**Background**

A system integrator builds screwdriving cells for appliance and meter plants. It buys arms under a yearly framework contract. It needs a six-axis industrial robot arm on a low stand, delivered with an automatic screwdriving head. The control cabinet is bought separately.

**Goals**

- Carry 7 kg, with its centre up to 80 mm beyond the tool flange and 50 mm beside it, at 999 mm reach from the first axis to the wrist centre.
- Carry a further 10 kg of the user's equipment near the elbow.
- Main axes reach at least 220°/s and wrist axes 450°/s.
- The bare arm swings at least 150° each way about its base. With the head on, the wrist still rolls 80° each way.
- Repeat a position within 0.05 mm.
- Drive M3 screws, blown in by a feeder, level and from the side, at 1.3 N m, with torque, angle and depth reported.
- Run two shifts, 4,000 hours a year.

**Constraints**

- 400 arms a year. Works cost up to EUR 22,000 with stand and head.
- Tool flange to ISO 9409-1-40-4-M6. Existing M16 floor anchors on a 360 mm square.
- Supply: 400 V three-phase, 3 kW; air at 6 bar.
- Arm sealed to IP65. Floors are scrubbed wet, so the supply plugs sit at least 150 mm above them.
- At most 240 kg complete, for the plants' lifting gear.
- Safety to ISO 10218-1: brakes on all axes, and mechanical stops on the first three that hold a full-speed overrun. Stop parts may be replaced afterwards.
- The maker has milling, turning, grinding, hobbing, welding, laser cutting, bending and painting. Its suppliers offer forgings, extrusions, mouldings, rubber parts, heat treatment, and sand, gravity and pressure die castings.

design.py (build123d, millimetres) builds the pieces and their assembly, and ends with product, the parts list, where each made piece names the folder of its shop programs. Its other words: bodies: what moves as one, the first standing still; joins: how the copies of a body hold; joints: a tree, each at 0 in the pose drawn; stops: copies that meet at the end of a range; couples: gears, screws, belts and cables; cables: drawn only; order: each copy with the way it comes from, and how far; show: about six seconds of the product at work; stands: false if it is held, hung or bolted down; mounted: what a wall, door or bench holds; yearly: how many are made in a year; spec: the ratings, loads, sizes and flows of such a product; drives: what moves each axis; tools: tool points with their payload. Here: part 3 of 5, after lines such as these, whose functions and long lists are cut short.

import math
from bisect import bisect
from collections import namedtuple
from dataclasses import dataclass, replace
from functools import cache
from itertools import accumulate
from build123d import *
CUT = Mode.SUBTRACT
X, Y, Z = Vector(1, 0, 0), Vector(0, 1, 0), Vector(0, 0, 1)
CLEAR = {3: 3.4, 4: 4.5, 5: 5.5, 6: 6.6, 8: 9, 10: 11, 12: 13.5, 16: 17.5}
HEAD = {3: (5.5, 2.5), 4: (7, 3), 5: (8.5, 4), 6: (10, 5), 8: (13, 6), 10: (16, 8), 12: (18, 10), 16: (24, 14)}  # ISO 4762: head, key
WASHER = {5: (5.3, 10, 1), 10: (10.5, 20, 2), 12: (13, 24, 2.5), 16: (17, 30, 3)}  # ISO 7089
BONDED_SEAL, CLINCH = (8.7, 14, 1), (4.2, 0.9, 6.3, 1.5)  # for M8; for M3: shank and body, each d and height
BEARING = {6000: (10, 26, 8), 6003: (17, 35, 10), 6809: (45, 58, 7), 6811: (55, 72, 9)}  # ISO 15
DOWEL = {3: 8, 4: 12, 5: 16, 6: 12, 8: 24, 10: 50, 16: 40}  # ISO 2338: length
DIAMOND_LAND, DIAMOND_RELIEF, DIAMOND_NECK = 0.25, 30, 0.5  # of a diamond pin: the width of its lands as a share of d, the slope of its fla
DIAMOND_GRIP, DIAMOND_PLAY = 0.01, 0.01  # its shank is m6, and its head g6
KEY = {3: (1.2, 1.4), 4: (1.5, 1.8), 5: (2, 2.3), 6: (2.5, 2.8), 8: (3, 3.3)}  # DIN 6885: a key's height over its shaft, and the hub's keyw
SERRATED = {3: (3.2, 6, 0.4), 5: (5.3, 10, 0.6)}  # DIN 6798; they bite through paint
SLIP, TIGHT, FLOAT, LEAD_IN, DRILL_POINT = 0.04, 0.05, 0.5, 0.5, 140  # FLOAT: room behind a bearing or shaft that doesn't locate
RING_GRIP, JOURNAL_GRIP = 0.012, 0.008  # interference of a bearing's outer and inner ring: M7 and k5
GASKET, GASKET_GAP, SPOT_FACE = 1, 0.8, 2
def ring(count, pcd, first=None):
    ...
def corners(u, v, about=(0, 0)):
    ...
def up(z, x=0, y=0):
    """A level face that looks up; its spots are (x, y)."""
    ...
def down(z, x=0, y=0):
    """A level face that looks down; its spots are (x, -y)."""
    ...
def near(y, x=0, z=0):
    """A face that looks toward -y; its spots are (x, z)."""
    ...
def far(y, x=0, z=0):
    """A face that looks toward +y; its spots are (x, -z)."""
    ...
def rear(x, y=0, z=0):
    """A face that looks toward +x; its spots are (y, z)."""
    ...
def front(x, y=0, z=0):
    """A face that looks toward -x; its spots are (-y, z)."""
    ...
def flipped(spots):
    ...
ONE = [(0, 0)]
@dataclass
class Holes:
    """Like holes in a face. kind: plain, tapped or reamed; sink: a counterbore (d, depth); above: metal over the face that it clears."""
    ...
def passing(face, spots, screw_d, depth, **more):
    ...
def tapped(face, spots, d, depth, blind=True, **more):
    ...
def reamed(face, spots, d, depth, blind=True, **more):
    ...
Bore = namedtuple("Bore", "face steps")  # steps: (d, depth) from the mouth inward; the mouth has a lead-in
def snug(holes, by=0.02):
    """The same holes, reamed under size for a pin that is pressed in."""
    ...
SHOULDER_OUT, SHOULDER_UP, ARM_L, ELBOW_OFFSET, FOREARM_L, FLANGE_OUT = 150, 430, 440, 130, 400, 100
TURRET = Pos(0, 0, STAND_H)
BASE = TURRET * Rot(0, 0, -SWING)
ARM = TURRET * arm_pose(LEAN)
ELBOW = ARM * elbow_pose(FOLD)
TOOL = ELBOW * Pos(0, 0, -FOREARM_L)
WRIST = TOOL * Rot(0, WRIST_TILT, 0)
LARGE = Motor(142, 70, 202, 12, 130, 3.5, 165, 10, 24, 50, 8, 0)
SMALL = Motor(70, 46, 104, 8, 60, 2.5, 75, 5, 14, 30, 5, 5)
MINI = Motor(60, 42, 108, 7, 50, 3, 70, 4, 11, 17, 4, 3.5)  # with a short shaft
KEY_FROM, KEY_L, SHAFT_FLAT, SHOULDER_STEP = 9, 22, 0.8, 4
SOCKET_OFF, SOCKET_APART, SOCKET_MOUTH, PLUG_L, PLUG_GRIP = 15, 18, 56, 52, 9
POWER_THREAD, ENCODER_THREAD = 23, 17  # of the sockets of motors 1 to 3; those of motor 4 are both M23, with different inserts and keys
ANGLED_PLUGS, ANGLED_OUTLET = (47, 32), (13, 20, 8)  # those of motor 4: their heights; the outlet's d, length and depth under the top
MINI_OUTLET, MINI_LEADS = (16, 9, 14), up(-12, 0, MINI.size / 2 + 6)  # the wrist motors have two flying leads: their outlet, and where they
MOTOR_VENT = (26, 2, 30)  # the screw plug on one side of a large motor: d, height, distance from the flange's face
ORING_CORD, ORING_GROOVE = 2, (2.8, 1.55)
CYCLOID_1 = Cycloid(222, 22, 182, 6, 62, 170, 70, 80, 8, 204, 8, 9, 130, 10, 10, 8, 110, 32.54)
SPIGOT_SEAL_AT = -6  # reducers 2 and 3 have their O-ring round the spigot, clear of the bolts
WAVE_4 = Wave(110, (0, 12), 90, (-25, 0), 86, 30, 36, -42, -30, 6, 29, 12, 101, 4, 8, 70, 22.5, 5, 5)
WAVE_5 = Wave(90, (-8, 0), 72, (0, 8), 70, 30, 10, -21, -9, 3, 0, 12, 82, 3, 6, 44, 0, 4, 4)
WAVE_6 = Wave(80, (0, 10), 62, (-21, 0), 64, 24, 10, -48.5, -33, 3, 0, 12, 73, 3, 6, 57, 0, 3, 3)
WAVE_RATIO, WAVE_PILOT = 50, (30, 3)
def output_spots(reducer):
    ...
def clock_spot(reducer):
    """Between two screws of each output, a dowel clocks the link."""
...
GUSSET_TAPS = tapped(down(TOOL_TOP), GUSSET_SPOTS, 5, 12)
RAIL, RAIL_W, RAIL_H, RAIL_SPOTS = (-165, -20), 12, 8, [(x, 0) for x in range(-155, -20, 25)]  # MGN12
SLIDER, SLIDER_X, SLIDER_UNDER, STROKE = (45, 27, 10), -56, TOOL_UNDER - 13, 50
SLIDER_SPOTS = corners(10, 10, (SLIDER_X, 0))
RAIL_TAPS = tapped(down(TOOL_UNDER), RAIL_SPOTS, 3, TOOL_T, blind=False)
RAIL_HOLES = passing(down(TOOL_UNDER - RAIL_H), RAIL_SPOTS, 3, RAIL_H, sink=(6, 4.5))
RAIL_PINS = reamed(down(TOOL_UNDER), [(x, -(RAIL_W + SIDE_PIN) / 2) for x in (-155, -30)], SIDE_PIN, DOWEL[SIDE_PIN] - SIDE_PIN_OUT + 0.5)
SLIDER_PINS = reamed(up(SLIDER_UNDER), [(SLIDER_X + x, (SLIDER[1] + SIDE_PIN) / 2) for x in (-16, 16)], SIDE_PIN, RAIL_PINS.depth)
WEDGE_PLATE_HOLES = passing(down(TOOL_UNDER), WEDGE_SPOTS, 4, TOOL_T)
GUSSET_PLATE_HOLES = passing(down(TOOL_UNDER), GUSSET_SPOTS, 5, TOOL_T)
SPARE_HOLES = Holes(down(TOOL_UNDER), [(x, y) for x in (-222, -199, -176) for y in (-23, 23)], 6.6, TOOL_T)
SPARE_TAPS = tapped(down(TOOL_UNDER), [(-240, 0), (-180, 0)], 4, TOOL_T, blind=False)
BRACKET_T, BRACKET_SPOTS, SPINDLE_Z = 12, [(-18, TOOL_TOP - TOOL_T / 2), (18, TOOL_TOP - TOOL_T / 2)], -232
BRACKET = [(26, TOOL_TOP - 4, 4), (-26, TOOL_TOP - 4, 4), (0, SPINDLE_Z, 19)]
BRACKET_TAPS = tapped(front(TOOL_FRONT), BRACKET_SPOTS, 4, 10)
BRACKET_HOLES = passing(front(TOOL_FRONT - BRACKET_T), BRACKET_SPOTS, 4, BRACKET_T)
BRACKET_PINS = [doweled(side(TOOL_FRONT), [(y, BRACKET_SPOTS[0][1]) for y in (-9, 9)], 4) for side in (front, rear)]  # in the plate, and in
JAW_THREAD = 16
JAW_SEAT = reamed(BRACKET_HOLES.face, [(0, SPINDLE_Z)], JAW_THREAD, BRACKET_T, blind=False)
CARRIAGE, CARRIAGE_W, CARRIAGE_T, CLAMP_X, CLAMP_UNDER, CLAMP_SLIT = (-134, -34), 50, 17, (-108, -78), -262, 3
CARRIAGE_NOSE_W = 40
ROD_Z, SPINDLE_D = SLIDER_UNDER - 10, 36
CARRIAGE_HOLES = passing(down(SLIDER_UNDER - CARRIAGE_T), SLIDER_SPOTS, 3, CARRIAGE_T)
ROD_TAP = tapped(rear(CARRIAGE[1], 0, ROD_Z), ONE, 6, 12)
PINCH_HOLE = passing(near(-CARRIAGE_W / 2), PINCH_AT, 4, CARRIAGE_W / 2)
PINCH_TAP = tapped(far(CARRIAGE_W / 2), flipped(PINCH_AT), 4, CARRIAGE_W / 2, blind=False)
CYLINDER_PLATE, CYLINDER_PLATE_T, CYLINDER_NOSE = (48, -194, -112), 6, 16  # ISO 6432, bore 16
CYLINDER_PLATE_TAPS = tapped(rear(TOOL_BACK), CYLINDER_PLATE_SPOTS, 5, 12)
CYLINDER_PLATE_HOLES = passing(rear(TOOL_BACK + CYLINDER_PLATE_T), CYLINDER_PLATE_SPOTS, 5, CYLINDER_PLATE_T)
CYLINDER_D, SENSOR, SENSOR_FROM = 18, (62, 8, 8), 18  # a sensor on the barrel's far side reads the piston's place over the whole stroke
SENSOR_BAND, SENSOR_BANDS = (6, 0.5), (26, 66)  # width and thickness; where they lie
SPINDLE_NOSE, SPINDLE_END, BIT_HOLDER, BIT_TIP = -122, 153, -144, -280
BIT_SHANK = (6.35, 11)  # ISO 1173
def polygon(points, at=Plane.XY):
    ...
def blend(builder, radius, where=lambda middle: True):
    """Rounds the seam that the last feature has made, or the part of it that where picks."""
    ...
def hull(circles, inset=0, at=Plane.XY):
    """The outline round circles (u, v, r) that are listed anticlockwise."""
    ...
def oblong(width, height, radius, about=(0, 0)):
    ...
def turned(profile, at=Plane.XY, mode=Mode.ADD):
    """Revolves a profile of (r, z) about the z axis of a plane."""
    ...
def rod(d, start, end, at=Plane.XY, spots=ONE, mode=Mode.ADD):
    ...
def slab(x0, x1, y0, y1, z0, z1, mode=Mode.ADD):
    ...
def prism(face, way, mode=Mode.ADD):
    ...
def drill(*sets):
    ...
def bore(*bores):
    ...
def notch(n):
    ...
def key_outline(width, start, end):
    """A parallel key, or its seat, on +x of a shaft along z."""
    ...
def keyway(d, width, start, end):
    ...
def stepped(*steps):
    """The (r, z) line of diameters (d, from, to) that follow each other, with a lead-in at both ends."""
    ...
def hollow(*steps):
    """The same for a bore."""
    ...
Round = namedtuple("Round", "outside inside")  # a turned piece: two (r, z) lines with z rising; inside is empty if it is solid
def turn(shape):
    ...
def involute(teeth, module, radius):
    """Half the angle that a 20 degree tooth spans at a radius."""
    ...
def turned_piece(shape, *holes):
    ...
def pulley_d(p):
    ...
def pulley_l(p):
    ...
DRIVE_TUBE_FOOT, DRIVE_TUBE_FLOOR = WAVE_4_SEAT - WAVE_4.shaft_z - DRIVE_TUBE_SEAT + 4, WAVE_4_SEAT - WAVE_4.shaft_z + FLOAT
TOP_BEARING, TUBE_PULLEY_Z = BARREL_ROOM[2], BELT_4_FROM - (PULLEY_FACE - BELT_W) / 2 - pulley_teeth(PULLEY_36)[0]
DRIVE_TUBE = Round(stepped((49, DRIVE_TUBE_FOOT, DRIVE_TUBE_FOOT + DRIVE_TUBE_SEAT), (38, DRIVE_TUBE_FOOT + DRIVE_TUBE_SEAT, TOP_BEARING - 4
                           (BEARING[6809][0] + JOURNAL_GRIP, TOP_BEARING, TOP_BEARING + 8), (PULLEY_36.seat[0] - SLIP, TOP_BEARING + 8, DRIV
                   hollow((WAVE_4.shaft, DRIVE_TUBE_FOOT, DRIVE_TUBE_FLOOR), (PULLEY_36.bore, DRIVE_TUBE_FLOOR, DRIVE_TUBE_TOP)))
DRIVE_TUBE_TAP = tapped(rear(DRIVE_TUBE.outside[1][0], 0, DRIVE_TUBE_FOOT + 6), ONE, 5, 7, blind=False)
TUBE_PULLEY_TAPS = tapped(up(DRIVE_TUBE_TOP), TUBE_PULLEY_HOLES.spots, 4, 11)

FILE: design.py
def make_drive_tube():
    """A slot in its foot takes the key of reducer 4's input; the set screw opposite takes up the play."""
    with BuildPart() as part:
        turn(DRIVE_TUBE)
        drill(DRIVE_TUBE_TAP, TUBE_PULLEY_TAPS)
        slab(-30, 0, -WAVE_4.key / 2, WAVE_4.key / 2, DRIVE_TUBE_FOOT, DRIVE_TUBE_FLOOR, CUT)
    return part.part


CABLE_SLEEVE = Round(stepped((SLEEVE_SEAT + TIGHT, COLLAR_FLOOR, OUT_4), (WRIST_SLEEVE[0], OUT_4, WRIST_SLEEVE[2])), hollow((WRIST_SLEEVE[1], COLLAR_FLOOR, WRIST_SLEEVE[2])))


def make_cable_sleeve():
    return turned_piece(CABLE_SLEEVE)


# ================================================================ Forearm
def forearm_side(y, inset=0):
    """The outline that the fork and its covers share."""
    (x, r), (half, z, big) = SIDE_TOP, SIDE_BELLY
    top = SHELL_TOP - r - 1.2 * inset
    return hull([(x - inset, top, r), (inset - x, top, r), (big - half, z, big - inset), (0, SIDE_END[0], SIDE_END[1] - inset), (half - big, z, big - inset)], at=near(y))


@cache
def forearm_casting():
    end = SIDE_END[0] - SIDE_END[1] - 3
    with BuildPart(mode=Mode.PRIVATE) as part:
        for side in (-1, 1):
            extrude(forearm_side(side * SHELL_HALF), SHELL_HALF, dir=Y * -side, taper=-SHELL_DRAFT)
        slab(-70, 70, -FORK_HALF, FORK_HALF, end, FORK_ROOT, CUT)
        for side in (-1, 1):
            scoop = [(WEB_HALF[0], SHELL_TOP - 8), (WEB_HALF[1], FORK_ROOT), (70, FORK_ROOT), (70, SHELL_TOP - 8)]
            prism(polygon([(side * x, z) for x, z in scoop], near(-FORK_HALF)), Y * 2 * FORK_HALF, CUT)
        turned(COLLAR)
        count, circle, d, start, stop = COLLAR_FLUTES
        rod(d, start, stop, spots=ring(count, circle), mode=CUT)
        rod(2 * ROOM_HALF + 10, SHELL_TOP - 10, COLLAR_FLOOR, mode=CUT)
        prism(hull(oblong(2 * ROOM_HALF, 2 * FORK_HALF, 5), at=up(FORK_ROOT)), Z * (ROOM_TOP - FORK_ROOT), CUT)
        for window in LEAD_WINDOWS:
            prism(hull(oblong(*LEAD_WINDOW), at=window), window.z_dir * (ROOT_LEDGE[0] - SHELL_HALF), CUT)
        rod(ROOT_BOSS[0], 0, ROOT_BOSS[1], up(FORK_ROOT), ROOT_SPOTS)
        for side, z in ((1, MOTOR_5_Z), (-1, MOTOR_6_Z)):
            slab(-ROOM_HALF, ROOM_HALF, side * ROOT_LEDGE[0], side * FORK_HALF, FORK_ROOT, FORK_ROOT + ROOT_LEDGE[1])
            slab(-MOTOR_WINDOW[0] / 2, MOTOR_WINDOW[0] / 2, side * (FORK_HALF - 1), side * SHELL_HALF, z - MOTOR_WINDOW[1] / 2, z + MOTOR_WINDOW[1] / 2, CUT)
            slab(0, side * (ROOM_HALF - 0.5), side * (FORK_HALF - 5), side * SHELL_HALF, z - OUTLET_NOTCH / 2, z + OUTLET_NOTCH / 2, CUT)
    return part.part


def make_forearm():
    with BuildPart() as part:
        add(forearm_casting())
        bore(COLLAR_BORE, WAVE_5_BORE, TRUNNION_BORE)
        drill(COLLAR_HOLES, WAVE_5_TAPS, TRUNNION_TAPS, *PLATE_TAPS, *TWIN_TAPS, *SHELL_TAPS, ROOT_TAPS, LEAD_CLIP_TAPS, COLLAR_DOWEL, FORK_GAUGE)
        notch(COLLAR_NOTCH)
    return part.part


def side_cover_outside():
    with BuildPart(mode=Mode.PRIVATE) as part:
        loft([forearm_side(y, inset) for y, inset in COVER_OUTSIDE])
    return part.part


def side_cover_room():
    with BuildPart(mode=Mode.PRIVATE) as room:
        loft([forearm_side(y, inset) for y, inset in COVER_INSIDE])
        for x, z in COVER_SPOTS:
            turned([(0, -2), (COVER_BOSS_D / 2, -2), (COVER_BOSS_D / 2 + 1.5, 30), (0, 30)], far(COVER_FACE, x, z), CUT)
    return room.part


def make_side_cover():
    with BuildPart() as part:
        add(side_cover_outside())
        add(side_cover_room(), mode=CUT)
        drill(COVER_HOLES)
    return part.part


def make_lead_bracket():
    with BuildPart() as part:
        with BuildSketch():
            for holes in (LEAD_BRACKET_HOLES, HOSE_CLAMP_TAPS):
                SlotCenterPoint((0, 0), holes.spots[0], LEAD_BRACKET[0])
        extrude(amount=-LEAD_BRACKET[1])
        drill(LEAD_BRACKET_HOLES, HOSE_CLAMP_TAPS)
    return part.part


def make_side_gasket():
    with BuildPart() as part:
        prism(forearm_side(SHELL_HALF), Y * GASKET)
        prism(forearm_side(SHELL_HALF, 5), Y * GASKET, CUT)
        rod(COVER_BOSS_D, 0, GASKET, far(SHELL_HALF), COVER_HOLES.spots)
        rod(COVER_HOLES.d, 0, GASKET, far(SHELL_HALF), COVER_HOLES.spots, CUT)
    return part.part


MOTOR_PLATE_HOLES = passing(up(MOTOR_PLATE_T), ring(4, MINI.pcd), 4, MOTOR_PLATE_T)
MOTOR_PLATE_SLOTS = passing(up(MOTOR_PLATE_T), PLATE_SPOTS, 4, MOTOR_PLATE_T)


def make_motor_plate():
    width, length, waist, waist_l = MOTOR_PLATE
    with BuildPart() as part:
        with BuildSketch():
            RectangleRounded(width + 2, length, 6)
            with Locations((-width / 2, 0), (width / 2, 0)):
                RectangleRounded(width - waist, waist_l, 4, mode=CUT)
            Circle(MINI.spigot / 2 + 0.2, mode=CUT)
            with Locations(*PLATE_SPOTS):
                SlotCenterToCenter(PLATE_SLOT, MOTOR_PLATE_SLOTS.d, rotation=90, mode=CUT)
        extrude(amount=MOTOR_PLATE_T)
        drill(MOTOR_PLATE_HOLES)
    return part.part


def make_root_plate():
    with BuildPart() as part:
        prism(hull(oblong(*ROOT_PLATE[:2], 3), at=ROOT_HOLES.face), Z * ROOT_PLATE[2])
        drill(ROOT_HOLES)
    return part.part


def make_root_gasket():
    face = ROOT_TAPS.face
    with BuildPart() as part:
        prism(hull(oblong(*ROOT_PLATE[:2], 3), at=face), -Z * GASKET)
        prism(hull(oblong(2 * ROOM_HALF, 2 * ROOT_LEDGE[0], 5), at=face), -Z * GASKET, CUT)
        rod(ROOT_BOSS[0] - 2, 0, GASKET, face, ROOT_SPOTS)
        rod(ROOT_HOLES.d, 0, GASKET, face, ROOT_SPOTS, CUT)
    return part.part


# ================================================================ Wrist
@cache
def wrist_casting():
    with BuildPart(mode=Mode.PRIVATE) as part:
        rod(WRIST_D, -WRIST_HALF - WRIST_BLEND, WRIST_HALF + WRIST_BLEND, far(0))
        rod(NOSE_D, -NOSE_END, 0)
        blend(part, WRIST_BLEND)
        slab(-WRIST_D, WRIST_D, -WRIST_HALF, WRIST_HALF, -WRIST_D, WRIST_D, Mode.INTERSECT)
        for plug in WRIST_GREASE:
            rod(WRIST_PLUG_BOSS[0], -8, 0, plug.face)
    return part.part


def make_wrist_body():
    with BuildPart() as part:
        add(wrist_casting())
        bore(WRIST_OUT_BORE, WRIST_ROOM_BORE, NOSE_BORE)
        drill(WRIST_HOLES, NOSE_TAPS, snug(WRIST_DOWEL), WRIST_GAUGE, *WRIST_GREASE)
        notch(NOSE_NOTCH)
    return part.part


TRUNNION_JOURNAL, SHAFT_SEAT_D, SHAFT_SEAT = SHELL_HALF - WRIST_HALF, BEARING[6000][1] - RING_GRIP, BEARING[6000][2]
TRUNNION = Round(stepped((TRUNNION_RIM[0], -TRUNNION_RIM[1], 0), (TRUNNION_D - SLIP, 0, SHELL_HALF - FORK_HALF), (48, SHELL_HALF - FORK_HALF, TRUNNION_JOURNAL),
                         (BEARING[6809][0] + JOURNAL_GRIP, TRUNNION_JOURNAL, TRUNNION_JOURNAL + BEARING[6809][2]), (36, TRUNNION_JOURNAL + BEARING[6809][2], TRUNNION_END)),
                 hollow((BEARING[6000][1], -TRUNNION_RIM[1], SHAFT_SEAT + END_PLAY - TRUNNION_RIM[1]), (22, SHAFT_SEAT + END_PLAY - TRUNNION_RIM[1], TRUNNION_END - SHAFT_SEAT),
                        (SHAFT_SEAT_D, TRUNNION_END - SHAFT_SEAT, TRUNNION_END)))


def make_trunnion():
    return turned_piece(TRUNNION, TRUNNION_HOLES)


WAIST = SHELL_HALF - TRUNNION_END + SHAFT_SEAT, SHELL_HALF + TRUNNION_RIM[1] - SHAFT_SEAT  # between the two bearings
CROSS_SHAFT_SHAPE = Round(stepped((CROSS_SHAFT[0], CROSS_SHAFT[1], WAIST[0]), (CROSS_SHAFT_WAIST, *WAIST), (CROSS_SHAFT[0], WAIST[1], CROSS_SHAFT[2])), [])
CROSS_SHAFT_TAPS = [tapped(down(CROSS_SHAFT[1]), ONE, 4, 12), tapped(up(CROSS_SHAFT[2]), ONE, 4, 12)]
CROSS_KEY, CROSS_KEY_L, KEY_INSET = WAVE_6.key, 10, 1.5  # the inputs of reducers 5 and 6 take the same key
CROSS_KEYS, CROSS_KEY_FLOOR = (CROSS_SHAFT[1] + KEY_INSET, CROSS_SHAFT[2] - KEY_INSET - CROSS_KEY_L), CROSS_SHAFT[0] / 2 + KEY[CROSS_KEY][0] - CROSS_KEY


def key_seat(start):
    prism(Pos(CROSS_KEY_FLOOR) * key_outline(CROSS_KEY, start, start + CROSS_KEY_L), X * CROSS_KEY, CUT)


def make_cross_shaft():
    with BuildPart() as part:
        turn(CROSS_SHAFT_SHAPE)
        drill(*CROSS_SHAFT_TAPS)
        for start in CROSS_KEYS:
            key_seat(start)
    return part.part


FLANGE = Round(stepped((WAVE_PILOT[0] - SLIP, 0.5 - WAVE_PILOT[1], 0), (FLANGE_FOOT[0], 0, FLANGE_FOOT[1]), (FLANGE_D, FLANGE_FOOT[1], FLANGE_T)),
               hollow((12, 0.5 - WAVE_PILOT[1], FLANGE_T - FLANGE_RECESS[1]), (FLANGE_RECESS[0], FLANGE_T - FLANGE_RECESS[1], FLANGE_T)))


def make_tool_flange():
    with BuildPart() as part:
        turn(FLANGE)
        drill(FLANGE_HOLES, FLANGE_TAPS, FLANGE_DOWEL, FLANGE_CLOCK)
        notch(FLANGE_NOTCH)
    return part.part

# ================================================================ Screwdriving head
def make_wedge():
    half, top = TOOL_W / 2, -FLANGE_OUT - WEDGE_COLLAR
    with BuildPart() as part:
        prism(polygon([(-half, top), (-half, -WEDGE_LONG), (half, -WEDGE_SHORT), (half, top)], near(-half)), Y * TOOL_W)
        rod(FLANGE_D, top, -FLANGE_OUT)
        rod(FLANGE_RECESS[0] - SLIP, -FLANGE_OUT, WEDGE_SPIGOT - FLANGE_OUT)
        chamfer(part.edges().group_by(Axis.Z)[-1], LEAD_IN)
        drill(WEDGE_HOLES, WEDGE_DOWEL, WEDGE_TAPS, snug(WEDGE_PINS))
    return part.part


def make_tool_plate():
    with BuildPart() as part:
        slab(TOOL_FRONT, TOOL_BACK, -TOOL_W / 2, TOOL_W / 2, TOOL_UNDER, TOOL_TOP)
        drill(RAIL_TAPS, WEDGE_PLATE_HOLES, GUSSET_PLATE_HOLES, SPARE_HOLES, SPARE_TAPS, BRACKET_TAPS, TOOL_PLATE_PINS, RAIL_PINS, snug(BRACKET_PINS[0]))
    return part.part


def make_gusset():
    with BuildPart() as part:
        prism(polygon(GUSSET, near(-TOOL_W / 2)), Y * TOOL_W)
        drill(GUSSET_TAPS, CYLINDER_PLATE_TAPS)
    return part.part


def make_cylinder_plate():
    (width, low, high), face = CYLINDER_PLATE, CYLINDER_PLATE_HOLES.face
    with BuildPart() as part:
        prism(hull(oblong(width, high - low, 3, (0, (low + high) / 2)), at=face), -X * CYLINDER_PLATE_T)
        rod(CYLINDER_NOSE + 0.4, -CYLINDER_PLATE_T, 0, face, [(0, ROD_Z)], CUT)
        drill(CYLINDER_PLATE_HOLES)
    return part.part


def make_nose_bracket():
    with BuildPart() as part:
        prism(hull(BRACKET, at=BRACKET_HOLES.face), X * BRACKET_T)
        drill(BRACKET_HOLES, JAW_SEAT, BRACKET_PINS[1])
    return part.part


SPINDLE_BORE = Bore(front(CLAMP_X[0], 0, SPINDLE_Z), [(SPINDLE_D, CLAMP_X[1] - CLAMP_X[0])])


def make_carriage():
    half, under = CARRIAGE_W / 2, SLIDER_UNDER - CARRIAGE_T
    with BuildPart() as part:
        slab(CLAMP_X[0], CARRIAGE[1], -half, half, under, SLIDER_UNDER)
        slab(CARRIAGE[0], CLAMP_X[0], -CARRIAGE_NOSE_W / 2, CARRIAGE_NOSE_W / 2, under, SLIDER_UNDER)
        slab(*CLAMP_X, -half, half, CLAMP_UNDER, under)
        bore(SPINDLE_BORE)
        slab(*CLAMP_X, -CLAMP_SLIT / 2, CLAMP_SLIT / 2, CLAMP_UNDER, SPINDLE_Z, CUT)
        drill(CARRIAGE_HOLES, ROD_TAP, PINCH_HOLE, PINCH_TAP, SLIDER_PINS)
    return part.part


# ================================================================ Bought parts
def hexagon(across_flats, start, end, at=Plane.XY, mode=Mode.ADD):
    prism(polygon(ring(6, across_flats / math.cos(math.radians(30)), 0), at.offset(start)), at.z_dir * (end - start), mode)


@cache
def make_screw(d, length):
    """ISO 4762."""
    head, key = HEAD[d]
    with BuildPart() as part:
        turned([(0, -length), (d / 2 - 0.3, -length), (d / 2, 0.3 - length), (d / 2, 0), (head / 2, 0), (head / 2, 0.9 * d), (head / 2 - 0.1 * d, d), (0, d)])
        hexagon(key, 0.45 * d, d, mode=CUT)
    return part.part


@cache
def make_set_screw(d, length):
    """ISO 4026."""
    with BuildPart() as part:
        turned([(0, -length), (d / 2 - 0.45, -length), (d / 2, 0.45 - length), (d / 2, 0), (0, 0)])
        hexagon(d / 2, -2, 0, mode=CUT)
    return part.part


@cache
def make_ring(inner, outer, height):
    """A washer, a bearing's ring or a seal."""
    with BuildPart() as part:
        rod(outer, 0, height)
        rod(inner, 0, height, mode=CUT)
    return part.part


@cache
def make_nut(d, across_flats, height):
    with BuildPart() as part:
        hexagon(across_flats, 0, height)
        rod(d, 0, height, mode=CUT)
    return part.part


@cache
def make_clinch_nut():
    shank, shank_l, body, height = CLINCH
    return turned_piece(Round([(shank / 2, -shank_l), (shank / 2, 0), (body / 2, 0), (body / 2, height)], [(1.5, -shank_l), (1.5, height)]))


@cache
def make_stud(d, length, flange, high):
    """ISO 13918, type PT."""
    return turned_piece(Round([(flange / 2, 0), (flange / 2, high), (d / 2, high), *stepped((d, high, length))[2:]], []))


STANDOFF_TAP = tapped(up(STANDOFF[1]), ONE, 3, 6)


@cache
def make_standoff():
    """ISO 13918, type IT; it needs no hole in the panel."""
    d, length, flange, high = STANDOFF
    return turned_piece(Round([(flange / 2, 0), (flange / 2, high), (d / 2, high), (d / 2, length)], []), STANDOFF_TAP)


LUG_BARREL = (4.4, 8, 18)  # d, from, to


@cache
def make_cable_lug():
    d, start, end = LUG_BARREL
    with BuildPart() as part:
        add(make_ring(*WASHER[5]))
        slab(4, start + 2, -d / 2, d / 2, 0, WASHER[5][2])
        rod(d, start, end, rear(0, 0, d / 2 + 0.2))
    return part.part


@cache
def make_bearing_ring(number, outer):
    d, big, width = BEARING[number]
    play = 0.05 * outer
    r, rib = d / 2 + 0.15 * (big - d) + play, 0.06 * (big - d)
    track = [(r, 0), (r, 0.35 * width - play), (r + rib, 0.35 * width - play), (r + rib, 0.65 * width + play), (r, 0.65 * width + play), (r, width)]
    return turned_piece(Round([(big / 2, 0), (big / 2, width)], track) if outer else Round(track, [(d / 2, 0), (d / 2, width)]))


@cache
def make_dowel(d):
    """ISO 2338."""
    return turned_piece(Round(stepped((d, 0, DOWEL[d])), []))


@cache
def make_diamond_pin(d):
    """A shank like half a dowel, a neck, and a head that is relieved to two lands, on +y and -y"""
    land, half = DIAMOND_LAND * d / 2, DOWEL[d] / 2
    ridge = land + d / 2 * math.tan(math.radians(DIAMOND_RELIEF))
    with BuildPart() as part:
        turn(Round(stepped((d + DIAMOND_GRIP, 0, half - DIAMOND_NECK), (d - DIAMOND_NECK, half - DIAMOND_NECK, half), (d - DIAMOND_PLAY, half, DOWEL[d])), []))
        for side in (-1, 1):
            flanks = [(land, d / 2), (ridge, 0), (land, -d / 2), (d, -d / 2), (d, d / 2)]
            prism(polygon([(side * u, v) for u, v in flanks], up(half)), Z * half, CUT)
    return part.part


@cache
def make_key():
    """DIN 6885 A."""
    with BuildPart() as part:
        prism(key_outline(CROSS_KEY, 0, CROSS_KEY_L), X * CROSS_KEY)
    return part.part


def shaft_key(d, width, start, end, way=X):
    """The key that comes in a bought shaft."""
    prism(key_outline(width - 0.02, start, end), way * (d / 2 + KEY[width][0]))


@cache
def make_o_ring(inner):
    with BuildPart() as part:
        Torus((inner + ORING_CORD) / 2, ORING_CORD / 2)
    return part.part


def o_ring_groove(inner, way, z=0):
    """In the face at z of a part that lies toward way."""
    r, (width, depth) = (inner + ORING_CORD) / 2, ORING_GROOVE
    turned([(r - width / 2, 0), (r + width / 2, 0), (r + width / 2, way * depth), (r - width / 2, way * depth)], up(z), CUT)


def motor_holes(m):
    spots = ring(4, m.pcd)
    return tapped(up(0), spots, m.screw, m.flange + 1, blind=False) if m.shoulder else passing(down(-m.flange), spots, m.screw, m.flange)


def motor_rooms(m):
    """Outside diameter, and z from and to, of stator, brake and encoder."""
    return [(round(m.size * d), -round(m.length * a), -round(m.length * b)) for d, a, b in ((0.8, 0.58, 0.12), (0.64, 0.8, 0.63), (0.4, 0.95, 0.84))]


def motor_sockets(m):
    """The faces of the socket mouths, which look toward the flange."""
    return [up(SOCKET_MOUTH - m.length, x, m.size / 2 + SOCKET_OFF) for x in (-SOCKET_APART, SOCKET_APART)]


def socket_threads(m):
    return POWER_THREAD, POWER_THREAD if m.shoulder else ENCODER_THREAD


def shaft_tap(m):
    return tapped(up(m.shaft_l), ONE, m.screw, 3 * m.screw) if m.shoulder else tapped(up(m.shaft_l), ONE, m.screw - 2, 19)


@cache
def make_motor_housing(m):
    half, flat = m.size / 2, m.flat / 2
    notch = half - 0.16 * half
    quarter = [(half, flat), (notch, flat + 2), (flat + 2, notch), (flat, half)]
    if m.shoulder:
        quarter = [(half, flat), (flat, flat), (flat, half)]
    outline = [(c * x - s * y, s * x + c * y) for c, s in ((1, 0), (0, 1), (-1, 0), (0, -1)) for x, y in quarter]
    cap = -0.86 * m.length
    with BuildPart() as part:
        prism(polygon(outline, up(-m.length)), Z * (m.length - m.flange))
        if not m.shoulder:
            chamfer(part.edges().group_by(Axis.Z)[0], 1.5)
            lugs = ring(4, math.sqrt(2) * (notch + flat))
            rod(0.075 * m.size, cap - 4, cap + 8, spots=lugs)
            rod(0.05 * m.size, cap - 9, cap, spots=lugs)
        slab(-half, half, -half, half, cap, cap + 0.8, CUT)
        prism(polygon([(0.985 * x, 0.985 * y) for x, y in outline], up(cap)), Z * 0.8)
        prism(hull(oblong(m.size, m.size, 0.09 * m.size)), -Z * m.flange)
        turn(Round(stepped((m.spigot - SLIP, -1, m.spigot_h)), []))
        drill(motor_holes(m))
        if not m.shoulder:
            o_ring_groove(m.spigot + 2, -1)
        if m is LARGE:
            d, high, back = MOTOR_VENT
            rod(d, 0, high, rear(half, 0, -back))
            hexagon(d / 3, -high, high, rear(half, 0, -back), CUT)
        if m is MINI:
            slab(-MINI_OUTLET[0] / 2, MINI_OUTLET[0] / 2, half, half + MINI_OUTLET[1], MINI_LEADS.origin.Z - MINI_OUTLET[2], MINI_LEADS.origin.Z)
        else:
            slab(-SOCKET_APART - 15, SOCKET_APART + 15, half - 10, half + 3, 6 - m.length, SOCKET_MOUTH - 14 - m.length)
            for mouth, d in zip(motor_sockets(m), socket_threads(m)):
                x, y, _ = mouth.origin
                prism(hull(oblong(26, SOCKET_OFF + 13, 7, (x, y - SOCKET_OFF / 2 + 6.5)), at=up(SOCKET_MOUTH - 44 - m.length)), Z * 26)
                rod(d, -20, 0, mouth)
        for d, start, end in motor_rooms(m):
            rod(d, start, end, mode=CUT)
        rod(m.shaft + 0.06, motor_rooms(m)[2][1], m.spigot_h, mode=CUT)
        if m.shoulder:
            rod(m.shaft + SHOULDER_STEP + 0.06, motor_rooms(m)[0][2], m.spigot_h, mode=CUT)
    return part.part


@cache
def make_motor_inner(m, which):
    """The wound stator, the spring-applied brake or the absolute encoder."""
    d, start, end = motor_rooms(m)[which]
    with BuildPart() as part:
        rod(d, start, end)
        rod(round(0.55 * d) + 1 if which == 0 else m.shaft + 0.2, start, end, mode=CUT)
    return part.part


@cache
def make_motor_rotor(m):
    (d, start, end), _, encoder = motor_rooms(m)
    with BuildPart() as part:
        turn(Round(stepped((m.shaft, encoder[1] + 1, start + 0.05), (round(0.55 * d), start + 0.05, end - 0.05), (m.shaft, end - 0.05, m.shaft_l)), []))
        if m.shoulder:
            rod(m.shaft + SHOULDER_STEP, end - 1, m.shoulder)
        shaft_key(m.shaft, m.key, *((m.shoulder + 1, m.shaft_l - 1) if m.shoulder else (KEY_FROM, KEY_FROM + KEY_L)))
        drill(shaft_tap(m))
    return part.part


@cache
def make_motor_plug(d):
    with BuildPart() as part:
        turn(Round(stepped((d + 4, -PLUG_GRIP, 12), (d, 12, 15), (d + 2, 15, 34), (d - 4, 34, PLUG_L - PLUG_GRIP)), []))
        rod(d, -PLUG_GRIP, 0, mode=CUT)
    return part.part


def make_angled_plug(high):
    d, length, under = ANGLED_OUTLET
    with BuildPart() as part:
        turn(Round(stepped((POWER_THREAD + 4, -PLUG_GRIP, 12), (POWER_THREAD, 12, 15), (POWER_THREAD - 4, 15, high)), []))
        rod(d, 0, length, rear(0, 0, high - under))
        rod(POWER_THREAD, -PLUG_GRIP, 0, mode=CUT)
    return part.part


def cycloid_holes(c):
    """Those of the case, and those of the output."""
    spots = ring(c.case_n, c.case_pcd)
    case = tapped(down(0), flipped(spots), c.case_screw, c.flange_t, blind=False) if c is CYCLOID_1 else passing(up(c.flange_t), spots, c.case_screw, c.flange_t)
    return case, tapped(up(c.out), output_spots(c), c.out_screw, 22)


def output_dowel(reducer):
    return reamed(up(reducer.out), clock_spot(reducer), reducer.dowel, DOWEL[reducer.dowel] / 2)


def case_seal(c):
    """The bore of the case's O-ring."""
    return c.spigot + 1 if c is CYCLOID_1 else c.spigot - 2 * ORING_CORD


def cycloid_race(c, play=0):
    """The line between carrier and case: two main bearings with the pin ring between them."""
    r, waist = c.carrier / 2 - SLIP / 2 + play, 0.46 * c.carrier + play
    start, end = 6 - c.back / 2 + play, 0.4 * c.front - play
    return [(r, start), (waist, start), (waist, end), (r, end)]


@cache
def make_cycloid_case(c):
    back, inner = -c.back + 4 * (c.back > 10), c.carrier / 2 + 0.03
    with BuildPart() as part:
        turned([*stepped((c.spigot - SLIP, back, 0), (c.flange, 0, c.flange_t), (c.spigot - 1, c.flange_t, c.front)), (inner, c.front), *reversed(cycloid_race(c, 0.05)), (inner, back)])
        drill(cycloid_holes(c)[0])
        if c is CYCLOID_1:
            o_ring_groove(case_seal(c), 1)
        else:
            (width, depth), r = ORING_GROOVE, c.spigot / 2
            turned(corners(depth, width / 2, (r, SPIGOT_SEAL_AT)), mode=CUT)
    return part.part


@cache
def make_cycloid_carrier(c):
    r = c.carrier / 2 - SLIP / 2
    inside = [(c.bore / 2 + 0.5, c.out), (c.bore / 2 + 0.5, -c.back)]
    if c is CYCLOID_1:
        inside = [(OUTLET_RECESS[0] / 2, c.out), (OUTLET_RECESS[0] / 2, c.out - OUTLET_RECESS[1]), (27, c.out - OUTLET_RECESS[1]), (27, 40),
                  (c.bore / 2 + 3.05, 40), (c.bore / 2 + 3.05, 29.9), (c.bore / 2 + 0.03, 29.9), (c.bore / 2 + 0.03, -c.back)]
    with BuildPart() as part:
        turned([(r, -c.back), *cycloid_race(c), (r, c.out - LEAD_IN), (r - LEAD_IN, c.out), *inside])
        drill(cycloid_holes(c)[1], output_dowel(c))
        o_ring_groove(c.out_seal, -1, c.out)
    return part.part


SLEEVE_TAPS = tapped(up(SLEEVE_TOP), CENTRE_GEAR_HOLES.spots, 5, 11)


def make_input_sleeve():
    foot = PLATE_UNDER - 39.95
    with BuildPart() as part:
        turn(Round(stepped((CYCLOID_1.bore + 6, foot, foot + 10), (CYCLOID_1.bore - SLIP, foot + 10, SLEEVE_TOP)), hollow((SLEEVE_BORE, foot, SLEEVE_TOP))))
        drill(SLEEVE_TAPS)
    return part.part


INPUT_GEAR_END = 74


@cache
def make_input_gear(c, m):
    """Comes with the reducer; in the motor's frame."""
    with BuildPart() as part:
        turn(Round(stepped((c.bore, PINION_GAP, INPUT_GEAR_END)), hollow((m.shaft, PINION_GAP, m.shaft_l), (CLEAR[m.screw - 2], m.shaft_l, INPUT_GEAR_END))))
        keyway(m.shaft, m.key, PINION_GAP, KEY_FROM + KEY_L + 2)
    return part.part


def wave_holes(w):
    """Those of the fixed ring, and those of the output."""
    start, end = w.flange_z
    face = up(end) if end else down(start)
    return passing(face, ring(w.case_n, w.case_pcd), w.case_screw, end - start), tapped(up(w.out), output_spots(w), w.out_screw, 8.5)


def wave_journal(w):
    return w.shaft + (0 if w.hollow else SHOULDER_STEP)


def wave_tap(w):
    return tapped(down(w.shaft_z), ONE, 4, 12)


def wave_sizes(w):
    """The ring's back and front, and the radius of the room in it."""
    return min(w.flange_z[0], w.spigot_z[0]), max(w.flange_z[1], w.spigot_z[1]), 0.39 * w.spigot


@cache
def make_wave_ring(w):
    back, face, r = wave_sizes(w)
    steps = sorted([(w.flange, *w.flange_z), (w.spigot - SLIP, *w.spigot_z)], key=lambda s: s[1])
    with BuildPart() as part:
        turned([*stepped(*steps), (r, face), (r, face - 3), (r + 3, face - 3), (r + 3, face - 7), (r, face - 7), (r, back + 3), (wave_journal(w) / 2 + 0.03, back + 3), (wave_journal(w) / 2 + 0.03, back)])
        drill(wave_holes(w)[0])
    return part.part


@cache
def make_wave_output(w):
    back, face, r = wave_sizes(w)
    r, outer = r - 0.04, w.output / 2 - SLIP / 2
    inside = [(w.hollow / 2, w.out), (w.hollow / 2, face)] if w.hollow else [(WAVE_PILOT[0] / 2, w.out), (WAVE_PILOT[0] / 2, w.out - WAVE_PILOT[1]), (0, w.out - WAVE_PILOT[1]), (0, face)]
    with BuildPart() as part:
        turned([(r, back + 3.5), (r, face - 6.96), (r + 3, face - 6.96), (r + 3, face - 3.04), (r, face - 3.04), (r, face + 0.3), (outer, face + 0.3),
                (outer, w.out - LEAD_IN), (outer - LEAD_IN, w.out), *inside, (r - 1, face), (r - 1, back + 3.5)])
        drill(wave_holes(w)[1], output_dowel(w))
    return part.part


@cache
def make_wave_input(w):
    back, face, r = wave_sizes(w)
    with BuildPart() as part:
        turn(Round(stepped((w.shaft, w.shaft_z, back + 3.05), (2 * r - 2.2, back + 3.05, back + 11), (w.shaft, back + 11, face - 0.05)), hollow((w.hollow, w.shaft_z, face - 0.05)) if w.hollow else []))
        if w.hollow:
            shaft_key(w.shaft, w.key, w.shaft_z + 1, w.shoulder - 1, -X)
            rod(w.hollow, w.shaft_z, w.shoulder, mode=CUT)
            slab(w.shaft / 2 - SHAFT_FLAT, w.shaft, -w.shaft, w.shaft, w.shaft_z, w.shoulder, CUT)
        else:
            rod(wave_journal(w), w.shoulder, back + 4)
            drill(wave_tap(w))
            key_seat(w.shaft_z + KEY_INSET)
    return part.part


@cache
def make_belt(small, large, apart):
    """Its teeth lie in the grooves and are left off; the large wheel is at the origin, the small one on +x."""
    wheels = [(0, 0, pulley_d(large) / 2 + 0.01), (apart, 0, pulley_d(small) / 2 + 0.01)]
    with BuildPart() as part:
        prism(hull(wheels, -BELT_BACK), Z * BELT_W)
        prism(hull(wheels), Z * BELT_W, CUT)
    return part.part


@cache
def make_mitre_gear():
    """The apex of its pitch cone is the origin."""
    r, c = MITRE_MODULE * MITRE_Z / 2, math.sqrt(0.5)
    inner, spur_r = 1 - MITRE_FACE * c / r, r / c
    heights = [k * MITRE_MODULE for k in (-1.4, -0.7, 0, 0.5, 1)]
    flank = [(h, (spur_r + h) * math.radians(involute(MITRE_Z / c, MITRE_MODULE, spur_r + h)) - 0.06) for h in heights]
    heel = [Vector(r + h * c, side * half, r - h * c) for side, line in ((1, flank), (-1, flank[::-1])) for h, half in line]
    root = 1.25 * MITRE_MODULE * c
    tooth = Solid.make_loft([Wire.make_polygon([p * k for p in heel]) for k in (inner, 0.998)], ruled=True)
    with BuildPart() as part:
        turned([(5, MITRE_TOE), ((r - root) * inner - 1, MITRE_TOE), ((r - root) * inner - 0.05, (r + root) * inner - 0.05), (r - root, r + root), (MITRE_HUB / 2, r + root + 2.7), (MITRE_HUB / 2, MITRE_BACK), (5, MITRE_BACK)])
        with PolarLocations(0, MITRE_Z):
            add(tooth)
        keyway(CROSS_SHAFT[0], CROSS_KEY, MITRE_TOE, MITRE_BACK)
    return part.part


def make_entry_frame():
    """Two halves, with a slit rubber insert for each lead."""
    face = near(BOX_SIDE + BOX_SHEET)
    with BuildPart() as part:
        prism(hull(oblong(*ENTRY[:2], 4, ENTRY_AT), at=face), Y * ENTRY[2])
        prism(hull(oblong(*ENTRY_WINDOW, ENTRY_AT), at=face.offset(-ENTRY[2])), -Y, CUT)
        for x, z, d in ENTRY_WAYS:
            rod(d + 0.1, -ENTRY[2], 0, face, [(x, z)], CUT)
        drill(ENTRY_HOLES)
    return part.part


@cache
def make_lock_nut(thread):
    with BuildPart() as part:
        hexagon(thread + 3, -4, 0)
        rod(thread, -4, 0, mode=CUT)
    return part.part


@cache
def make_socket(thread):
    """A round keyed socket; its thread points to -z."""
    with BuildPart() as part:
        turn(Round(stepped((thread, -10, 0), (thread + 8, 0, 4), (thread, 4, 16)), []))
        rod(thread - 5, 7, 16, mode=CUT)
        rod(1.5, 7, 14, spots=[(0, 0), *ring(6, thread / 2)])
        slab(thread / 2 - 4, thread / 2 - 2, -1, 1, 7, 15)
    return part.part


def make_air_inlet():
    with BuildPart() as part:
        rod(AIR_INLET_D, -AIR_INLET_IN, 14)
        hexagon(AIR_INLET_D + 6, 0, 6)
        rod(RISERS[6][0], -AIR_INLET_IN, 14, mode=CUT)
    return part.part


VALVE_BACK = BOX_FRONT + STUD[3]
VALVE_X, VALVE_HOLES = VALVE_BACK + VALVE[0] / 2, passing(rear(VALVE_BACK + VALVE[0]), STUD_SPOTS, STUD[0], VALVE[0])
VALVE_FACE = far(VALVE_Y + VALVE[1] / 2, VALVE_X)
VALVE_TAP = tapped(far(VALVE_FACE.origin.Y, VALVE_X, VALVE_PORTS[1]), ONE, REGULATOR_STEM[0], REGULATOR_STEM[1] + 1.5)


def make_valve():
    thick, wide, high = VALVE
    with BuildPart() as part:
        slab(VALVE_BACK, VALVE_BACK + thick, VALVE_Y - wide / 2, VALVE_Y + wide / 2, VALVE_Z - high / 2, VALVE_Z + high / 2)
        rod(VALVE_FITTING[0], 0, VALVE_FITTING[1], VALVE_FACE, [(0, -z) for z in VALVE_PORTS[::2]])
        drill(VALVE_HOLES, VALVE_TAP)
    return part.part


def make_regulator():
    (d, length), (along, high), (stem, stem_l) = REGULATOR, REGULATOR_BONNET, REGULATOR_STEM
    with BuildPart() as part:
        turn(Round(stepped((stem, -stem_l, 0), (d, 0, length)), []))
        rod(d - 1, 0, high - 8, near(0, 0, along))
        rod(d / 2, 0, high, near(0, 0, along))
    return part.part


def contacts(c):
    return [((i + 0.5) / c.columns * (c.length - 22) - c.length / 2 + 11, (k + 0.5) / c.rows * 27 - 13.5) for i in range(c.columns) for k in range(c.rows)]


def multipole_holes(c):
    """Those of the flange, of the housing's ears, and of the hood's."""
    ears = [(side * (c.length / 2 + 5), 0) for side in (-1, 1)]
    return passing(up(MULTIPOLE_FLANGE[1]), corners(ears[1][0], 16), 4, MULTIPOLE_FLANGE[1]), tapped(up(MULTIPOLE_H), ears, 5, 14), passing(up(MULTIPOLE_H + HOOD_EAR), ears, 5, HOOD_EAR)


def multipole_flange(c):
    return hull(oblong(c.length + MULTIPOLE_FLANGE[0], MULTIPOLE_W, 4))


def make_multipole_socket(c):
    """The housing with its pins; a rib at one end keys the hood."""
    with BuildPart() as part:
        prism(multipole_flange(c), Z * MULTIPOLE_FLANGE[1])
        prism(hull(oblong(c.length, MULTIPOLE_W, 6)), Z * MULTIPOLE_H)
        prism(hull(oblong(c.length + MULTIPOLE_FLANGE[0], 12, 4)), Z * MULTIPOLE_H)
        prism(hull(oblong(c.length - 10, 32, 2)), -Z * MULTIPOLE_IN)
        prism(hull(oblong(c.length - 9, 35, 3), at=up(12)), Z * MULTIPOLE_H, CUT)
        rod(c.pin, 12, 24, spots=contacts(c))
        slab(c.length / 2 - 8, c.length / 2 - 4, 4, 8, 12, MULTIPOLE_H)
        drill(*multipole_holes(c)[:2])
    return part.part


def make_multipole_seal(c):
    with BuildPart() as part:
        prism(multipole_flange(c), Z * GASKET)
        prism(hull(oblong(c.length - MULTIPOLE_WINDOW[0], MULTIPOLE_WINDOW[1], 2)), Z * GASKET, CUT)
        rod(CLEAR[4], 0, GASKET, spots=multipole_holes(c)[0].spots, mode=CUT)
    return part.part


def make_multipole_plug(c):
    """The hood with its gland."""
    top = MULTIPOLE_H + HOOD_H
    with BuildPart() as part:
        prism(hull(oblong(c.length - 10, 34, 3), at=up(13)), Z * (MULTIPOLE_H - 13))
        rod(c.pin + 0.1, 13, 25, spots=contacts(c), mode=CUT)
        slab(c.length / 2 - 8.5, c.length / 2, 3.5, 8.5, 13, MULTIPOLE_H, CUT)
        loft([hull(oblong(length, MULTIPOLE_W, 6), at=up(z)) for z, length in ((MULTIPOLE_H, c.length), (top - 16, c.length), (top, MULTIPOLE_W + 6))], ruled=True)
        prism(hull(oblong(c.length + MULTIPOLE_FLANGE[0], 12, 4), at=up(MULTIPOLE_H)), Z * HOOD_EAR)
        hexagon(c.lead + 14, top, top + 5)
        turned([(0, 5), (c.lead / 2 + 6, 5), (c.lead / 2 + 6, HOOD_GLAND - 6), (c.lead / 2 + 2, HOOD_GLAND), (0, HOOD_GLAND)], up(top))
        drill(multipole_holes(c)[2])
    return part.part


def make_grommet(g):
    free, rim, high = g.seat + GROMMET_GRIP, g.seat + GROMMET_RIM[0], GROMMET_RIM[1]
    return turned_piece(Round([(free / 2, -GROMMET_L), (free / 2, 0), (rim / 2, 0), (rim / 2, high)], []), Holes(up(high), g.ways, g.lead, high + GROMMET_L))


def make_tube_seal():
    with BuildPart() as part:
        rod(TUBE_SEAL_BORE + 8, 0, 3)
        rod(TUBE_SEAL_BORE + 2, -TUBE_SEAL_L, 0)
        for d, x, y in RISERS:
            rod(d, -TUBE_SEAL_L, 3, spots=[(x, y)], mode=CUT)
    return part.part


def make_stop_sleeve():
    d, length, grip = STOP_SLEEVE
    return make_ring(STOP_SHANK[0] - grip, d, length)


def make_gauge_plug():
    d, length, head, high = GAUGE_PLUG
    return turned_piece(Round([(d / 2, -length), (d / 2, 0), (head / 2, 0), (head / 2, high)], []))


TIE = (15, 17.4, 5)  # inside, outside, width


@cache
def make_cable_tie():
    with BuildPart() as part:
        add(make_ring(*TIE))
        slab(TIE[0] / 2 + 0.2, TIE[1] / 2 + 4, -3, 3, 0, TIE[2])
    return part.part


@cache
def make_grease_plug():
    """DIN 908."""
    with BuildPart() as part:
        turn(Round(stepped((10, -8, 0), (14, 0, 3)), []))
        hexagon(5, -2, 3, mode=CUT)
    return part.part


@cache
def make_cable_clamp():
    with BuildPart() as part:
        prism(hull(oblong(*CLAMP[:2], 3)), Z * CLAMP[2])
        rod(CLEAR[6], 0, CLAMP[2], mode=CUT)
        for k, x in CLAMP_WAYS.items():
            rod(RISERS[k][0] + 0.1, -CLAMP[1], CLAMP[1], near(0, x, CLAMP_HIGH), mode=CUT)
    return part.part


def make_hose_clamp():
    length, width, height = HOSE_CLAMP
    with BuildPart() as part:
        prism(hull(oblong(length, width, 3)), Z * height)
        for d, x in HOSE_CLAMP_WAYS.items():
            rod(d, -width, width, near(0, x, height / 2), mode=CUT)
        drill(HOSE_CLAMP_HOLES)
    return part.part


def make_lead_clip():
    length, width, height = LEAD_CLIP
    with BuildPart() as part:
        prism(hull(oblong(length, width, 2, ((length - width) / 2, 0))), Z * height)
        rod(CLEAR[4], 0, height, mode=CUT)
        rod(WRIST_LEAD_D, -width, width, near(0, LEAD_CLIP_OFF, height / 2), ring(2, 2 * WRIST_LEAD_OFF, 0), CUT)
    return part.part


@cache
def make_buffer():
    with BuildPart() as part:
        rod(BUFFER[0], 0, BUFFER[1])
        fillet(part.edges().sort_by(Axis.Z)[-1], 5)
        rod(8, -11, 0)
    return part.part


JUNCTION_HOLES = passing(JUNCTION_TAPS.face.offset(JUNCTION[0]), JUNCTION_TAPS.spots, 4, JUNCTION[0], sink=(8, 5))

def plug_contacts(p):
    return [((i - (p.columns - 1) / 2) * p.pitch, (k - (p.rows - 1) / 2) * p.pitch) for i in range(p.columns) for k in range(p.rows)]


def plug_nose(p, code, play=0):
    """What enters the socket: one corner is cut off as a key, a slot takes the coding blade, and a barb on one end latches."""
    u, v, (along, side) = p.size[0] / 2 - 1 + play, p.size[1] / 2 - 1 + play, CODES[code]
    blade, catch = along * p.pitch * (p.columns - 2) / 2, play + 2 - LEAD_PLUG_IN
    with BuildPart(mode=Mode.PRIVATE) as nose:
        prism(polygon([(u, v - LEAD_CORNER), (u - LEAD_CORNER, v), (-u, v), (-u, -v), (u, -v)]), -Z * LEAD_PLUG_IN)
        prism(polygon([(-u, -LEAD_PLUG_IN), (-u, catch), (-u - LEAD_BARB, catch), *[(-u - LEAD_BARB, -LEAD_PLUG_IN)] * (play > 0)], near(-2 - play)), Y * (4 + 2 * play))
        slab(blade - LEAD_BLADE / 2 + play, blade + LEAD_BLADE / 2 - play, side * play, side * v, -LEAD_PLUG_IN, 0, CUT)
        rod(p.pitch / 3 - 2 * play, -LEAD_PLUG_IN, -1 - play, spots=plug_contacts(p), mode=CUT)
    return nose.part


def plug_sockets(ports):
    add([port.face * plug_nose(port.plug, port.code, 0.04) for port in ports], mode=CUT)


def make_junction():
    with BuildPart() as part:
        prism(hull(oblong(*JUNCTION[1:], 1), at=JUNCTION_TAPS.face), -X * JUNCTION[0])
        drill(JUNCTION_HOLES)
        plug_sockets(JUNCTION_PORTS.values())
    return part.part


def make_twin_socket():
    (width, length, height), (neck, start) = TWIN, TWIN_NECK
    with BuildPart() as part:
        slab(-width / 2, width / 2, -start, 0, 0, height)
        slab(-width / 2, width / 2, -length, 0, 0, TWIN_FOOT)
        slab(-neck / 2, neck / 2, -length, 0, 0, TWIN_AXIS + WRIST_LEAD_D)
        drill(TWIN_HOLES)
        plug_sockets(TWIN_PORTS)
    return part.part


def make_lead_plug(port):
    with BuildPart() as part:
        prism(hull(oblong(*port.plug.size, 1.5)), Z * LEAD_PLUG_L)
        add(plug_nose(port.plug, port.code))
    return part.part


def make_rail():
    with BuildPart() as part:
        slab(*RAIL, -RAIL_W / 2, RAIL_W / 2, TOOL_UNDER - RAIL_H, TOOL_UNDER)
        for side in (-1, 1):
            slab(*RAIL, side * (RAIL_W / 2 - 1), side * RAIL_W, TOOL_UNDER - 6, TOOL_UNDER - 4, CUT)
        drill(RAIL_HOLES)
    return part.part


SLIDER_TAPS = tapped(down(SLIDER_UNDER), SLIDER_SPOTS, 3, 4)


def make_slider():
    x0, x1, half = SLIDER_X - SLIDER[0] / 2, SLIDER_X + SLIDER[0] / 2, RAIL_W / 2 + 0.03
    with BuildPart() as part:
        slab(x0, x1, -SLIDER[1] / 2, SLIDER[1] / 2, SLIDER_UNDER, SLIDER_UNDER + SLIDER[2])
        slab(x0, x1, -half, half, TOOL_UNDER - RAIL_H - 0.03, TOOL_UNDER, CUT)
        for side in (-1, 1):
            slab(x0, x1, side * (half - 1), side * half, TOOL_UNDER - 5.97, TOOL_UNDER - 4.03)
        drill(SLIDER_TAPS)
    return part.part


CYLINDER_FACE = rear(TOOL_BACK + CYLINDER_PLATE_T, 0, ROD_Z)
PISTON = (18 + STROKE, 28 + STROKE)


def make_cylinder():
    with BuildPart() as part:
        turned([(0, -15), *stepped((CYLINDER_NOSE, -15, 0), (21, 0, 16), (CYLINDER_D, 16, PISTON[1] + 4), (21, PISTON[1] + 4, PISTON[1] + 20), (12, PISTON[1] + 20, PISTON[1] + 28)), (0, PISTON[1] + 28)], CYLINDER_FACE)
        rod(16, PISTON[0] - STROKE, PISTON[1], CYLINDER_FACE, mode=CUT)
        rod(6.06, -15, PISTON[0], CYLINDER_FACE, mode=CUT)
    return part.part


def make_feed_sensor():
    """About the cylinder's axis; its hollow back lies on the barrel."""
    length, width, height = SENSOR
    with BuildPart() as part:
        prism(hull(oblong(height + 2, width, 2, ((CYLINDER_D + height) / 2 - 1, 0))), Z * length)
        rod(CYLINDER_D, 0, length, mode=CUT)
    return part.part


def make_sensor_band():
    (_, width, height), (wide, thick) = SENSOR, SENSOR_BAND
    held = [(0, 0, CYLINDER_D / 2), *((CYLINDER_D / 2 + height - 2, side * (width / 2 - 2), 2) for side in (-1, 1))]
    with BuildPart() as part:
        prism(hull(held, -thick), Z * wide)
        prism(hull(held), Z * wide, CUT)
    return part.part


def make_piston_rod():
    with BuildPart() as part:
        rod(6, CARRIAGE[1] - 10 - CYLINDER_FACE.origin.X, PISTON[0], CYLINDER_FACE)
        rod(15.94, *PISTON, CYLINDER_FACE)
    return part.part


SPINDLE_AXIS = rear(0, 0, SPINDLE_Z)


def make_spindle():
    with BuildPart() as part:
        line = stepped((24, SPINDLE_NOSE - 8, SPINDLE_NOSE), (SPINDLE_D, SPINDLE_NOSE, -24), (30, -24, -6), (40, -6, SPINDLE_END), (12, SPINDLE_END, SPINDLE_END + 26))
        turned([(0, line[0][1]), *line, (0, line[-1][1])], SPINDLE_AXIS)
        rod(10.06, SPINDLE_NOSE - 8, -80, SPINDLE_AXIS, mode=CUT)
        rod(20.1, -100.05, -79.95, SPINDLE_AXIS, mode=CUT)
    return part.part


def make_spindle_shaft():
    with BuildPart() as part:
        line = stepped((14, BIT_HOLDER, SPINDLE_NOSE - 8.5), (10, SPINDLE_NOSE - 8.5, -100), (20, -100, -80))
        turned([(0, BIT_HOLDER), *line, (0, -80)], SPINDLE_AXIS)
        hexagon(BIT_SHANK[0] - 0.03, BIT_HOLDER, BIT_HOLDER + BIT_SHANK[1], SPINDLE_AXIS, CUT)
    return part.part


def make_bit():
    with BuildPart() as part:
        hexagon(BIT_SHANK[0], BIT_HOLDER - 2, BIT_HOLDER + BIT_SHANK[1], SPINDLE_AXIS)
        rod(3, BIT_TIP + 6, BIT_HOLDER, SPINDLE_AXIS)
        hexagon(2.5, BIT_TIP, BIT_TIP + 6, SPINDLE_AXIS)
    return part.part


JAW_FACE = front(TOOL_FRONT - BRACKET_T, 0, SPINDLE_Z)
# An M3 screw is blown through the stub into a chamber before the bit. Its head stops on the cone of the sprung jaws, which the bit pushes it through
FEED_WAY, FEED_STUB_L, JAW_CHAMBER = 6, 25, (6.5, 14, 30)  # the chamber: d, from and to
FEED_STUB = Plane(JAW_FACE.origin - X * 23, Y, X - Z)


def make_jaws():
    with BuildPart() as part:
        turned([(0, -18), (JAW_THREAD / 2, -18), (JAW_THREAD / 2, 0), (12, 0), (12, 14), (5, 36), (0, 36)], JAW_FACE)
        rod(9, 0, FEED_STUB_L, FEED_STUB)
        rod(4, -18, 36, JAW_FACE, mode=CUT)
        d, start, end = JAW_CHAMBER
        turned([(0, start), (d / 2, start), (d / 2, end), (0, end + d)], JAW_FACE, CUT)
        rod(FEED_WAY, 0, FEED_STUB_L, FEED_STUB, mode=CUT)
        slab(JAW_FACE.origin.X - 36, JAW_FACE.origin.X - 24, -0.3, 0.3, SPINDLE_Z - 12, SPINDLE_Z + 12, CUT)
    return part.part


# ================================================================ Where the drives sit
def at(face, spot=(0, 0), lift=0, turn=0):
    return face.location * Pos(*spot, lift) * Rot(0, 0, turn)


MOTOR_1 = TURRET * at(down(MOTOR_FACE_1, *PINION_AT))
MOTOR_1_BODY = MOTOR_1 * Rot(0, 0, 180)
ROTOR_1 = MOTOR_1 * Rot(0, 0, -PINION_TURN)
MOTOR_2 = TURRET * at(far(MOTOR_FACE_2, *SHOULDER))
MOTOR_3 = ELBOW * at(far(MOTOR_FACE_3, ELBOW_OFFSET))
MOTOR_4 = ELBOW * at(up(MOTOR_FACE_4, *MOTOR_4_AT), turn=180)
PLATE_5, PLATE_6 = ELBOW * at(far(SHELL_HALF, 0, MOTOR_5_Z)), ELBOW * at(near(-SHELL_HALF, 0, MOTOR_6_Z))
MOTOR_5, MOTOR_6 = PLATE_5 * Rot(0, 0, -90), PLATE_6 * Rot(0, 0, 90)
REDUCER_1 = at(down(PLATE_UNDER))
REDUCER_2, REDUCER_3 = at(CASE_2_BORE.face), at(CASE_3_BORE.face)
OUTPUT_2, OUTPUT_3 = ARM * at(far(CASE_FACE)), ARM * at(far(CASE_FACE, 0, ARM_L))
REDUCER_4 = ELBOW * at(down(WAVE_4_SEAT))
REDUCER_5, OUTPUT_5 = TOOL * at(near(WAVE_5_SEAT)), WRIST * at(near(WAVE_5_SEAT))
REDUCER_6 = WRIST * at(NOSE_BORE.face)
CENTRE_GEAR_AT = TURRET * at(up(GEAR_FROM), turn=IDLER_ANGLE)
IDLER_AXIS = TURRET * Pos(*IDLER_AT)
CROSS = WRIST * at(near(0), turn=0)
MITRE_6 = WRIST * at(down(0), turn=180 / MITRE_Z)
TRUNNION_AT = TOOL * at(far(-SHELL_HALF))
SMALL_PULLEYS = [m * Pos(0, 0, MINI.shoulder) for m in (MOTOR_5, MOTOR_6)]
LARGE_PULLEYS = [REDUCER_5 * at(down(WAVE_5.shoulder)), CROSS * Pos(0, 0, WAIST[1] + SHAFT_SEAT)]
MOTOR_4_PULLEY, TUBE_PULLEY = MOTOR_4 * Pos(0, 0, SMALL.shoulder), ELBOW * Pos(0, 0, TUBE_PULLEY_Z)
SHAFT_ENDS = [*(place * Pos(0, 0, pulley_l(p) - p.recess[1]) for places, p in ((SMALL_PULLEYS, PULLEY_20), (LARGE_PULLEYS, PULLEY_24)) for place in places),
              *(place * at(down(MITRE_TOE)) for place in (CROSS, MITRE_6))]
MOTOR_4_END = MOTOR_4_PULLEY * Pos(0, 0, pulley_l(PULLEY_30) - PULLEY_30.recess[1])
INPUT_6 = REDUCER_6 * Rot(0, 0, 180 / MITRE_Z)
KEYS = [shaft * Pos(CROSS_KEY_FLOOR, 0, start) for shaft, start in (*((CROSS, z) for z in CROSS_KEYS), (REDUCER_5, WAVE_5.shaft_z + KEY_INSET), (INPUT_6, WAVE_6.shaft_z + KEY_INSET))]
STOP_PIN_PLACE = TURRET * Pos(*STOP_PIN_AT, PLATE_UNDER)
FLANGE_AT = REDUCER_6 * Pos(0, 0, WAVE_6.out)
DISC_PLACE = ELBOW * at(CAP_BORE.face, lift=GASKET_GAP)
FAR_COVER, NEAR_COVER = ELBOW, ELBOW * Rot(0, 0, 180)
BOARD_PLACE = BASE * at(front(PANEL_X - STANDOFF[1], BOARD_AT[0], BOX_H / 2 + BOARD_AT[1]))
CLAMPS = [TURRET * at(TURRET_CLAMP.face, turn=90), *(ARM * at(h.face) for h in HUB_CLAMPS)]
SOCKET_PLACES = [ELBOW * at(near(-BOX_SIDE - BOX_SHEET, x, z)) for x, z, _ in TOOL_SOCKETS]
MULTIPOLES, AIR_INLET_PLACE = {c: BASE * at(PANEL_FACE, c.at, GASKET_GAP) for c in (POWER, SIGNAL)}, BASE * at(PANEL_FACE, AIR_INLET_AT, GASKET_GAP)
EARTH_STUD_PLACE = BASE * at(front(PANEL_X, EARTH_STUD_AT[0], BOX_H / 2 + EARTH_STUD_AT[1]))
EARTH_SEATS = [BASE * EARTH_TAP.seats()[0], ARM * at(ARM_EARTH_TAP.face, *ARM_EARTH_TAP.spots, turn=90), EARTH_STUD_PLACE * Pos(0, 0, EARTH_STUD[3])]
EARTH_LUGS = [seat * Pos(0, 0, SERRATED[5][2]) for seat in EARTH_SEATS]
LEAD_PLUGS = {name: ELBOW * at(port.face) for name, port in JUNCTION_PORTS.items()}
